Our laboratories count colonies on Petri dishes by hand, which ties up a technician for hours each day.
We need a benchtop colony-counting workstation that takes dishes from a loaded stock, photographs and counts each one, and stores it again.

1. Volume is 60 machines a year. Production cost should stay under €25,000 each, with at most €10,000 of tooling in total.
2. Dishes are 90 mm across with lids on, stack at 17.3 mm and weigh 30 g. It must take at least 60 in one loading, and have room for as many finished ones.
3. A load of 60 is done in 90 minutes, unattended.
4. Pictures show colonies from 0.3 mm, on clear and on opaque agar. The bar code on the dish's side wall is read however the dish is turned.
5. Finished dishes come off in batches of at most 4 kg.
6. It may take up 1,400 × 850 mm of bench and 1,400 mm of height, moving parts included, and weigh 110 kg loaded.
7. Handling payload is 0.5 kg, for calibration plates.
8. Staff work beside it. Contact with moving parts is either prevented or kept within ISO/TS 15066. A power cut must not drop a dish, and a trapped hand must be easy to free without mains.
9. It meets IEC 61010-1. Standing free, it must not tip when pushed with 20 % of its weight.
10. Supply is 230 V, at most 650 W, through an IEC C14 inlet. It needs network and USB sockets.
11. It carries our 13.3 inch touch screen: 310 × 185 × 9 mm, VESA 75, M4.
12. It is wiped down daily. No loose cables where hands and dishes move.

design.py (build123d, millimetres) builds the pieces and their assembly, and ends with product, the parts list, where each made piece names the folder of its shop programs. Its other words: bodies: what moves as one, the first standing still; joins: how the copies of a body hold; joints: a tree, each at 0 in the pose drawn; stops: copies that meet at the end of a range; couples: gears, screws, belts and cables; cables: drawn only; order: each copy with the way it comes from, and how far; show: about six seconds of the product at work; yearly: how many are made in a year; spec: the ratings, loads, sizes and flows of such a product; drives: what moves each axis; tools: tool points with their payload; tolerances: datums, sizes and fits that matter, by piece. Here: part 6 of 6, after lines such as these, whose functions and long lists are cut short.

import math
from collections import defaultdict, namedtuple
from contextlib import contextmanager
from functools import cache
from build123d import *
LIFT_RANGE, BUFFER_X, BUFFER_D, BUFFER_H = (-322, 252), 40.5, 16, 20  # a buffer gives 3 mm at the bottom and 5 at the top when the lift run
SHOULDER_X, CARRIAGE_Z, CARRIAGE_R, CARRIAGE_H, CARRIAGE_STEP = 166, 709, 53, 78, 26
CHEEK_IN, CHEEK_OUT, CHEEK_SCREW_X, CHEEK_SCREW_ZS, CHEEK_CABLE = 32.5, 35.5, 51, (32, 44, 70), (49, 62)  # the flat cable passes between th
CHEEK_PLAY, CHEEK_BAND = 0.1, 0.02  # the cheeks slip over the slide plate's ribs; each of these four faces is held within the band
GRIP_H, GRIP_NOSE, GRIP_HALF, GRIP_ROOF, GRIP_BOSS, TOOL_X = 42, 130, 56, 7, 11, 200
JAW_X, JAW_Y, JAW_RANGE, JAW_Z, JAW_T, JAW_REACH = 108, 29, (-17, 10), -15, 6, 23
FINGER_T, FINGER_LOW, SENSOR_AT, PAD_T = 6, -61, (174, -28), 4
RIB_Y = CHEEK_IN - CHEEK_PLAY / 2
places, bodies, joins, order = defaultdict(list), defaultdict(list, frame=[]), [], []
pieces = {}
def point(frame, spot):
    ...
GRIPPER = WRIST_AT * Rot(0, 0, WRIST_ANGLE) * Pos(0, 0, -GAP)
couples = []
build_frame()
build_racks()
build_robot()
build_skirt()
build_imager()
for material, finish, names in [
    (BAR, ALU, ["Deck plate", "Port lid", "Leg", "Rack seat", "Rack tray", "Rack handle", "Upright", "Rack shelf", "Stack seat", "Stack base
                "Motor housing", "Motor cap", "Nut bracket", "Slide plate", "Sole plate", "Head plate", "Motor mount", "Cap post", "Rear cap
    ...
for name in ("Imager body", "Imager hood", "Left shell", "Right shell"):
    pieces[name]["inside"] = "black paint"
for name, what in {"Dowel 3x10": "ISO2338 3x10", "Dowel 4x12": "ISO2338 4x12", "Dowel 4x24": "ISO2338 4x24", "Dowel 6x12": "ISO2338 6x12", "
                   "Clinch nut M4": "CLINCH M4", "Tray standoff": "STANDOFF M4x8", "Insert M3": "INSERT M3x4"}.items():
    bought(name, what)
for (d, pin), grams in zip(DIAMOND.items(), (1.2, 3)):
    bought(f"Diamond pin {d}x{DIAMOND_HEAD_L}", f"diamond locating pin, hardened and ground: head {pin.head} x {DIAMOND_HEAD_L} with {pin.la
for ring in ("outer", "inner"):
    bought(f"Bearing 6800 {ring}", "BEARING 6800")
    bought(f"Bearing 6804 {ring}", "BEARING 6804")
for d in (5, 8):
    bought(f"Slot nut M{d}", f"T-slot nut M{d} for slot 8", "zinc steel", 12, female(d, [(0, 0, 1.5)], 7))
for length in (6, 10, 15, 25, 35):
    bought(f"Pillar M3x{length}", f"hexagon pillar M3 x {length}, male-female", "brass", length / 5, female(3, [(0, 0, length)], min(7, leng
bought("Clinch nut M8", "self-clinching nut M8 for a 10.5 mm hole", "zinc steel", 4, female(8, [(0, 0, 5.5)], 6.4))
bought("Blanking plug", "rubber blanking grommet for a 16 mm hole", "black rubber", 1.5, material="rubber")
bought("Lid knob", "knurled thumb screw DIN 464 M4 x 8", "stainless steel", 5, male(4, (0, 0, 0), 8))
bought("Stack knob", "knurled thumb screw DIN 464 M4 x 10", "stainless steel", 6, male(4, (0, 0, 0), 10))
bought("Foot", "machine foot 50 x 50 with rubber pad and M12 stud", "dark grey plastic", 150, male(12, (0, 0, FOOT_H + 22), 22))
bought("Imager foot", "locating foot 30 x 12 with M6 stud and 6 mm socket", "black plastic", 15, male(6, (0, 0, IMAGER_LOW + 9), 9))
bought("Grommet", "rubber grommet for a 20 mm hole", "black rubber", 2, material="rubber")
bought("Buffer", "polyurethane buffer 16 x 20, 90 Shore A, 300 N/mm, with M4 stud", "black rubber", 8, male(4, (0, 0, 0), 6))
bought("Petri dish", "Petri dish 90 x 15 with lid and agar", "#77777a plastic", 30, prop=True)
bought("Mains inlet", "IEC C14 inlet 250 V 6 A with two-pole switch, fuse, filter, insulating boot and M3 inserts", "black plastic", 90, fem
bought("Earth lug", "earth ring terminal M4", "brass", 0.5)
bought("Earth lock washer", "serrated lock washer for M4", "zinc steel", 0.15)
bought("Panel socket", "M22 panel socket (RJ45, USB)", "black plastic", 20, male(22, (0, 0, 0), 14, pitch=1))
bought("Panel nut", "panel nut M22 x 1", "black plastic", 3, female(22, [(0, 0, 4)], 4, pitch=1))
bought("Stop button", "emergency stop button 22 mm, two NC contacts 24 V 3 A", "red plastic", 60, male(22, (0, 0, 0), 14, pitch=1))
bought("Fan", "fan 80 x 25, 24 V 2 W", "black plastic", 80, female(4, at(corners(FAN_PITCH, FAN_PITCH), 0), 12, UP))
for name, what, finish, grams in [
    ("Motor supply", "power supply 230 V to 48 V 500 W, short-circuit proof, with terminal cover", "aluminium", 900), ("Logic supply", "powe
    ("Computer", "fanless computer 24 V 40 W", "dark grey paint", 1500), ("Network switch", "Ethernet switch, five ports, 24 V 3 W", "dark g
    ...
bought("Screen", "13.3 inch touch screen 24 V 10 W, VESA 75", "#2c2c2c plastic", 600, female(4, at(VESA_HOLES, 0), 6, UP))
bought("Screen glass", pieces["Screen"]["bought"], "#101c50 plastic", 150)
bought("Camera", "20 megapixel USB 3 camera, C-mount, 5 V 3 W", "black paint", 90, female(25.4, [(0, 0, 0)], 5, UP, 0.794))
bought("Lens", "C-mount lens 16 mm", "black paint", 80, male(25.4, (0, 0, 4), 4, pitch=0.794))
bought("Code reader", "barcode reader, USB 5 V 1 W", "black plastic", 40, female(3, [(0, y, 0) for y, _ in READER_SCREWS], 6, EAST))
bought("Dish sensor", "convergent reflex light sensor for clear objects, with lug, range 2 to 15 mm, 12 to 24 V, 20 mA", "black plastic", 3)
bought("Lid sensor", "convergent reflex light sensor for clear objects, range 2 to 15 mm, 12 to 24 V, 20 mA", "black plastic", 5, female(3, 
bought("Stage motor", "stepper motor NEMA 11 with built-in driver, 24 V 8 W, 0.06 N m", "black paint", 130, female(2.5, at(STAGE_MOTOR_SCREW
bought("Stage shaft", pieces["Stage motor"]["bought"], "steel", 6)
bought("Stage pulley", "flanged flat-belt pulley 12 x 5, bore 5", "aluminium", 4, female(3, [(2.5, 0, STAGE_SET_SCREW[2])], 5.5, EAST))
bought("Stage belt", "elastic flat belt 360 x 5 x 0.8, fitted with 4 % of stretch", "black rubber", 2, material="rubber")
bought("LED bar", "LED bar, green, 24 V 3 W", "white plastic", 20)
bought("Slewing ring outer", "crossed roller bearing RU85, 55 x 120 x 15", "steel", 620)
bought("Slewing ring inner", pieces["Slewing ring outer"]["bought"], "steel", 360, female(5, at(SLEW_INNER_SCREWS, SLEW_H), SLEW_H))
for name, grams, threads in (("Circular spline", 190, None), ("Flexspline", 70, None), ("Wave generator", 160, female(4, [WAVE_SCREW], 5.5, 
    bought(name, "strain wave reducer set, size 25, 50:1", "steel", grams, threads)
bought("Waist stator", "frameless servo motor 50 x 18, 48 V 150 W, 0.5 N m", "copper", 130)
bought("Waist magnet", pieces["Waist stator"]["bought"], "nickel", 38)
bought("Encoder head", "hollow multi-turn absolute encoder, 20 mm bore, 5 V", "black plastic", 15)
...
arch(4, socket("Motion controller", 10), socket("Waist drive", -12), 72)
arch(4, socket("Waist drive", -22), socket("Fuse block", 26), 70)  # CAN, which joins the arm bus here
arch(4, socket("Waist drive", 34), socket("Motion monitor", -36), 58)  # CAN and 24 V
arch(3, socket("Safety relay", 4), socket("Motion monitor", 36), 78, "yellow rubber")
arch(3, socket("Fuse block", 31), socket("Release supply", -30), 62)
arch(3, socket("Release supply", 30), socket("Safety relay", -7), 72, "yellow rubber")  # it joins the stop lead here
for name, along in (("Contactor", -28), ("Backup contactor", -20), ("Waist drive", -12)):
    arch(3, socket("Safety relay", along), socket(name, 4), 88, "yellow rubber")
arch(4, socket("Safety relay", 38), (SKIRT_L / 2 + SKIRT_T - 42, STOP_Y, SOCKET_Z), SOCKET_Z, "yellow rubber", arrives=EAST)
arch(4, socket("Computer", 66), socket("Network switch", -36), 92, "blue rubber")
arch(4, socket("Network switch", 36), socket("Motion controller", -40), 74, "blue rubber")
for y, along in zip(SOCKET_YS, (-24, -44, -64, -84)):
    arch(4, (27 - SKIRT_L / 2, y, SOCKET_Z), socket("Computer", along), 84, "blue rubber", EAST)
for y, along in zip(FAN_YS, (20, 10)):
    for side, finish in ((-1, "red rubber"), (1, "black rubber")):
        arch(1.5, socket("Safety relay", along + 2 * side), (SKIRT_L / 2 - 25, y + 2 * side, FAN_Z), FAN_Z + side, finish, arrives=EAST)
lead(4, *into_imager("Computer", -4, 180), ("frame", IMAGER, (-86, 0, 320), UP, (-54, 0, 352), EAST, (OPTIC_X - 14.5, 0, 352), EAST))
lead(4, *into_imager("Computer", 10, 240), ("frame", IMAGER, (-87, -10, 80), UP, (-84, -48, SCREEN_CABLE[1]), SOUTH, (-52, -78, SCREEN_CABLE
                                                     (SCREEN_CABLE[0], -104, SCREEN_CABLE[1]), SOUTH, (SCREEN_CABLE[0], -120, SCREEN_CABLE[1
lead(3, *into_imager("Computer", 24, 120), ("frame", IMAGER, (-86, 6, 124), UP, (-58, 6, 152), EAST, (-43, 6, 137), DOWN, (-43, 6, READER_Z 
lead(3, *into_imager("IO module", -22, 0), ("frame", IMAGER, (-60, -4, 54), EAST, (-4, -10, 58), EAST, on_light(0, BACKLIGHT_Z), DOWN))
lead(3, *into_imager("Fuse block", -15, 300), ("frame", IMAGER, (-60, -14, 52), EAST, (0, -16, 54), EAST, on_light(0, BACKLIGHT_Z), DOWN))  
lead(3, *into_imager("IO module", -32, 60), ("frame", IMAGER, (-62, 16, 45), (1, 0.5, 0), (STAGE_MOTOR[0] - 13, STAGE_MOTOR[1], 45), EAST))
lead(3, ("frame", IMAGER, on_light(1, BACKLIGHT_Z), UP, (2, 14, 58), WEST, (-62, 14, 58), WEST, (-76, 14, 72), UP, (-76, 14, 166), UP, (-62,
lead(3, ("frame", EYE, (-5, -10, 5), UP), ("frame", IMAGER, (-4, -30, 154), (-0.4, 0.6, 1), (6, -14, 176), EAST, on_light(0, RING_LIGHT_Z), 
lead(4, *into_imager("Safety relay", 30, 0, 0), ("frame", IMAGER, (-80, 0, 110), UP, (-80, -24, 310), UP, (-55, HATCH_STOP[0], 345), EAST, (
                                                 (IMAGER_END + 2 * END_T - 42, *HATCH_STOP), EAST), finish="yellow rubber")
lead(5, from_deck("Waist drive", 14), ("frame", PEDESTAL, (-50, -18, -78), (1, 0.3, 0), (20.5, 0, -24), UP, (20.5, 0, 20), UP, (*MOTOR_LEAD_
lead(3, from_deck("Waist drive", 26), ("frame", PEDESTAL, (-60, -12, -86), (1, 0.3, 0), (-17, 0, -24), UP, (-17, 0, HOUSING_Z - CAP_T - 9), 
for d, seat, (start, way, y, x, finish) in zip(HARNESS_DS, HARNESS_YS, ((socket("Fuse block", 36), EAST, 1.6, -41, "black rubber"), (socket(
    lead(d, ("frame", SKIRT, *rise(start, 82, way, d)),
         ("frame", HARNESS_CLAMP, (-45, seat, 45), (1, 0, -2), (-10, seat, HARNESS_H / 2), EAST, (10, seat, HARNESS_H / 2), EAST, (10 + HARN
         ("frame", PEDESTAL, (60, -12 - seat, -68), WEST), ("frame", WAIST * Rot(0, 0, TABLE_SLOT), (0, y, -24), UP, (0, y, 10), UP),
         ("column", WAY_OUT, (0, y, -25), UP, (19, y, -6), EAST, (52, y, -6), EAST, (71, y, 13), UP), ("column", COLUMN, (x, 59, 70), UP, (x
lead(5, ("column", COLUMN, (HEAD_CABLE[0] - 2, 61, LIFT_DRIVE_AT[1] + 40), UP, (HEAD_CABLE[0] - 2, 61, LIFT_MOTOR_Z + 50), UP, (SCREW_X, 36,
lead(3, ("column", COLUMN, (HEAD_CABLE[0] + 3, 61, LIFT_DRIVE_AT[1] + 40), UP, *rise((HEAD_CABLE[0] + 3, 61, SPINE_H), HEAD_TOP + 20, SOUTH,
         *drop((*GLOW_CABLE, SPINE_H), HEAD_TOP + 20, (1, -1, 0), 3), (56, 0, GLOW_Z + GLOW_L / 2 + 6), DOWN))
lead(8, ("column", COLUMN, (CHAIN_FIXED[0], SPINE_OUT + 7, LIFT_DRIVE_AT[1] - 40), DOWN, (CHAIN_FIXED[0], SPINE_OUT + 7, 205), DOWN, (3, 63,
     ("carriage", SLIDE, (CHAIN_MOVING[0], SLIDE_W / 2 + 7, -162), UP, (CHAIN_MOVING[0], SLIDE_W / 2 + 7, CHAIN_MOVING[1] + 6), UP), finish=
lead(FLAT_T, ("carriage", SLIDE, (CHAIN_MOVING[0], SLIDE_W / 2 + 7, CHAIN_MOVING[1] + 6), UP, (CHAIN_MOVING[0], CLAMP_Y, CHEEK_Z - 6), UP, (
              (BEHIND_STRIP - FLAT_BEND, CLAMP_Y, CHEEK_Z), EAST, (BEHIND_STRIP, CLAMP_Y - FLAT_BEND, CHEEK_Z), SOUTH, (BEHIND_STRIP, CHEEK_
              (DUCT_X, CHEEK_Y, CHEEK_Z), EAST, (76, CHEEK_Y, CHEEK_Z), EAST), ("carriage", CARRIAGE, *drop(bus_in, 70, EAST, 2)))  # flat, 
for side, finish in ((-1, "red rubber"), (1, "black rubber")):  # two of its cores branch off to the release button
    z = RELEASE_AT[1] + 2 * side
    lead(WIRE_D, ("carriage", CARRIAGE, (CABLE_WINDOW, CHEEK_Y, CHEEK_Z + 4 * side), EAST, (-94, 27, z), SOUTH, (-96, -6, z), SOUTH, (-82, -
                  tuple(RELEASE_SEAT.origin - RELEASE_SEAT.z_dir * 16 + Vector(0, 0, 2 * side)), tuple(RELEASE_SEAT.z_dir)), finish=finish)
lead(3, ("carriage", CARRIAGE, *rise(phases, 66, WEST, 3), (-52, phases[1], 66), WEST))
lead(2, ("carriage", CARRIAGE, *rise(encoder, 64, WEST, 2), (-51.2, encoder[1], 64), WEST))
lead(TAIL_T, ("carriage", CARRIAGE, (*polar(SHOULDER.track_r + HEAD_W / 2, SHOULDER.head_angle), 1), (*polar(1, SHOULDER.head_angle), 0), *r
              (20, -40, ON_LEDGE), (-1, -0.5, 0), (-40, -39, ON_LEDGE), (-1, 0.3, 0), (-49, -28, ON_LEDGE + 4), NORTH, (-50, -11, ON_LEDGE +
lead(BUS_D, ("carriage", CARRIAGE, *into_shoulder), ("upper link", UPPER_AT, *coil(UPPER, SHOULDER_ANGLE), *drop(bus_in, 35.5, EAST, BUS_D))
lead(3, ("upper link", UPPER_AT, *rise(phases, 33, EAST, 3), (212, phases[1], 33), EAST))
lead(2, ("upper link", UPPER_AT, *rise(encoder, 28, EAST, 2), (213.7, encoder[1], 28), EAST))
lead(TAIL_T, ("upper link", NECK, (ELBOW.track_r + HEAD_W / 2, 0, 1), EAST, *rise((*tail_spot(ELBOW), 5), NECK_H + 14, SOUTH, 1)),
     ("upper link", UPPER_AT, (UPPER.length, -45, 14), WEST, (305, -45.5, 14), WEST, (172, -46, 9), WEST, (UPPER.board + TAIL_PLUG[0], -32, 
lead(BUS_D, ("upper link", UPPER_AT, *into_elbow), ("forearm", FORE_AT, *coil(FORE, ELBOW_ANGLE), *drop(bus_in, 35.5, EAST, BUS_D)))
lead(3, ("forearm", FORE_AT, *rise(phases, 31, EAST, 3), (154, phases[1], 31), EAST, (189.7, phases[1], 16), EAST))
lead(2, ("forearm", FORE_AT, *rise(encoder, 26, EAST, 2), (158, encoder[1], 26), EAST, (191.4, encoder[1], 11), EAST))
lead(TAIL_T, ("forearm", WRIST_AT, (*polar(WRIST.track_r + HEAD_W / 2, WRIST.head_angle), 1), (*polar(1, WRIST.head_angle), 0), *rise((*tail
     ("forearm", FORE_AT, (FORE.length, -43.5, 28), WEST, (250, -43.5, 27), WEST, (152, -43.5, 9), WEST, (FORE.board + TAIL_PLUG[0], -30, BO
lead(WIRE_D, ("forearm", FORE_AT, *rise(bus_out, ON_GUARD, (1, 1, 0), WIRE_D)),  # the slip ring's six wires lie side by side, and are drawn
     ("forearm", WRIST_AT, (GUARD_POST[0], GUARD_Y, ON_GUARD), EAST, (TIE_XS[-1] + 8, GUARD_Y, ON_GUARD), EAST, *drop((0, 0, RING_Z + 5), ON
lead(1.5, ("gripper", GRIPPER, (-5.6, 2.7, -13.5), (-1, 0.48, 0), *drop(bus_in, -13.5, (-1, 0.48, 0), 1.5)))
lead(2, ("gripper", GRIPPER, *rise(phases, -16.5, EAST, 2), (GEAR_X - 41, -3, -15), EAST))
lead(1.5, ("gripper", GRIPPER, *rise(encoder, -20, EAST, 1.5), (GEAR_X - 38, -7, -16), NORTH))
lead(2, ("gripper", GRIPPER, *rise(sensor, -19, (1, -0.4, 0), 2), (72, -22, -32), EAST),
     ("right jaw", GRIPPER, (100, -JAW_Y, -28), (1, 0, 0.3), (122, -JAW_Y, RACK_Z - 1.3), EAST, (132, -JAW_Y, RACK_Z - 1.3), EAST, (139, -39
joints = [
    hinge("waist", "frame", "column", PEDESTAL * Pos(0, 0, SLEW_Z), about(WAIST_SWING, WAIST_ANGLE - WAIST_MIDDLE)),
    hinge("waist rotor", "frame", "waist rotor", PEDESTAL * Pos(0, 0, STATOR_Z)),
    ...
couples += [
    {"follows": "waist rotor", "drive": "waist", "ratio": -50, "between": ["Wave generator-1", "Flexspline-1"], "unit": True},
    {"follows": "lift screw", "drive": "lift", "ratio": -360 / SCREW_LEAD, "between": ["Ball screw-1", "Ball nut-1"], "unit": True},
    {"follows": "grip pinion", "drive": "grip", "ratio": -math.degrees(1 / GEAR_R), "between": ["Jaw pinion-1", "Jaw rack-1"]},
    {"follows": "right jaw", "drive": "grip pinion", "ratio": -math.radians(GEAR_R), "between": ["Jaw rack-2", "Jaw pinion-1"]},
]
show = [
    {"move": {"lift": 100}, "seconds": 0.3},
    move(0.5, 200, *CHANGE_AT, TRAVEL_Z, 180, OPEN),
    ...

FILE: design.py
product = {
    "name": "Colony-counting workstation with column arm",
    "yearly": 60,
    "pieces": pieces,
    "bodies": dict(bodies),
    "joins": joins,
    "joints": joints,
    "couples": couples,
    "stops": [{"joint": "lift", "at": LIFT_RANGE[k], "between": ["Slide plate-1", f"Buffer-{k + 1}"]} for k in (0, 1)]
    + [{"joint": "grip", "at": end, "between": ["Jaw-1", "Gripper body-1"]} for end in JAW_RANGE],
    # There is no guard: power and force are limited to ISO/TS 15066, on all axes and both ways, by the motion monitor, the two safety drives and the boards' current limit.
    # Push: 60 N. The lift has that much above or below the arm's weight, the waist 13 N m, and an arm joint 17 N m at most; on a rod's 8 mm dome that is 120 N/cm2 (200 are allowed).
    # Energy: 0.25 J in all axes together, and 500 mm/s at the gripper. With screw and rotor the lift moves 15 kg, and so runs at 180 mm/s. A trapped hand (75 N/mm) meets 263 N (280 are allowed).
    # Zones: 50 mm/s within 50 mm of the rods' tips and inside the imager; no entry before the stop button; safe standstill while the operator loads, which the light line shows.
    # The figures below are what motors and gearing can give
    "drives": [
        {"joint": "waist", "by": ["Waist stator-1", "Waist magnet-1"], "rated": 18, "peak": 36, "speed": 120},
        {"joint": "lift", "by": ["Lift motor-1", "Lift rotor-1"], "rated": 180, "peak": 540, "speed": 500, "brake": True},
        {"joint": "shoulder", "by": ["Shoulder motor-1", "Shoulder rotor-1"], "rated": 6, "peak": 16, "speed": 90},  # 102:1 in the three arm joints
        {"joint": "elbow", "by": ["Elbow motor-1", "Elbow rotor-1"], "rated": 3.5, "peak": 9, "speed": 180},
        {"joint": "wrist", "by": ["Wrist motor-1", "Wrist rotor-1"], "rated": 1.5, "peak": 3, "speed": 360},
        {"joint": "stage", "by": ["Stage motor-1", "Stage shaft-1"], "rated": 0.15, "peak": 0.2, "speed": 360},  # above this the belt slips
        {"joint": "grip", "by": ["Gripper motor-1", "Gripper shaft-1"], "rated": 23, "peak": 25, "speed": 50},  # on each finger
    ],
    "tools": [{"on": "Gripper body-1", "at": point(GRIPPER, (TOOL_X, 0, FINGER_LOW + 3)), "payload_kg": 0.5}],
    "tolerances": {name: {"features": [{"at": [x, side * y, sum(CHEEK_SCREW_ZS[:2]) / 2], "place": CHEEK_BAND} for side in (-1, 1)]}
                   for name, x, y in (("Carriage", CHEEK_SCREW_X - SHOULDER_X, CHEEK_IN), ("Slide plate", CHEEK_SCREW_X, RIB_Y))},
    "cables": cables,
    "order": order,
    "show": show,
    "spec": {"grams": 87000, "size": [1230, 776, 1227], "volts": 230, "watts": 650, "mates": [["Screen stand-1", "VESA 75"]]},
}
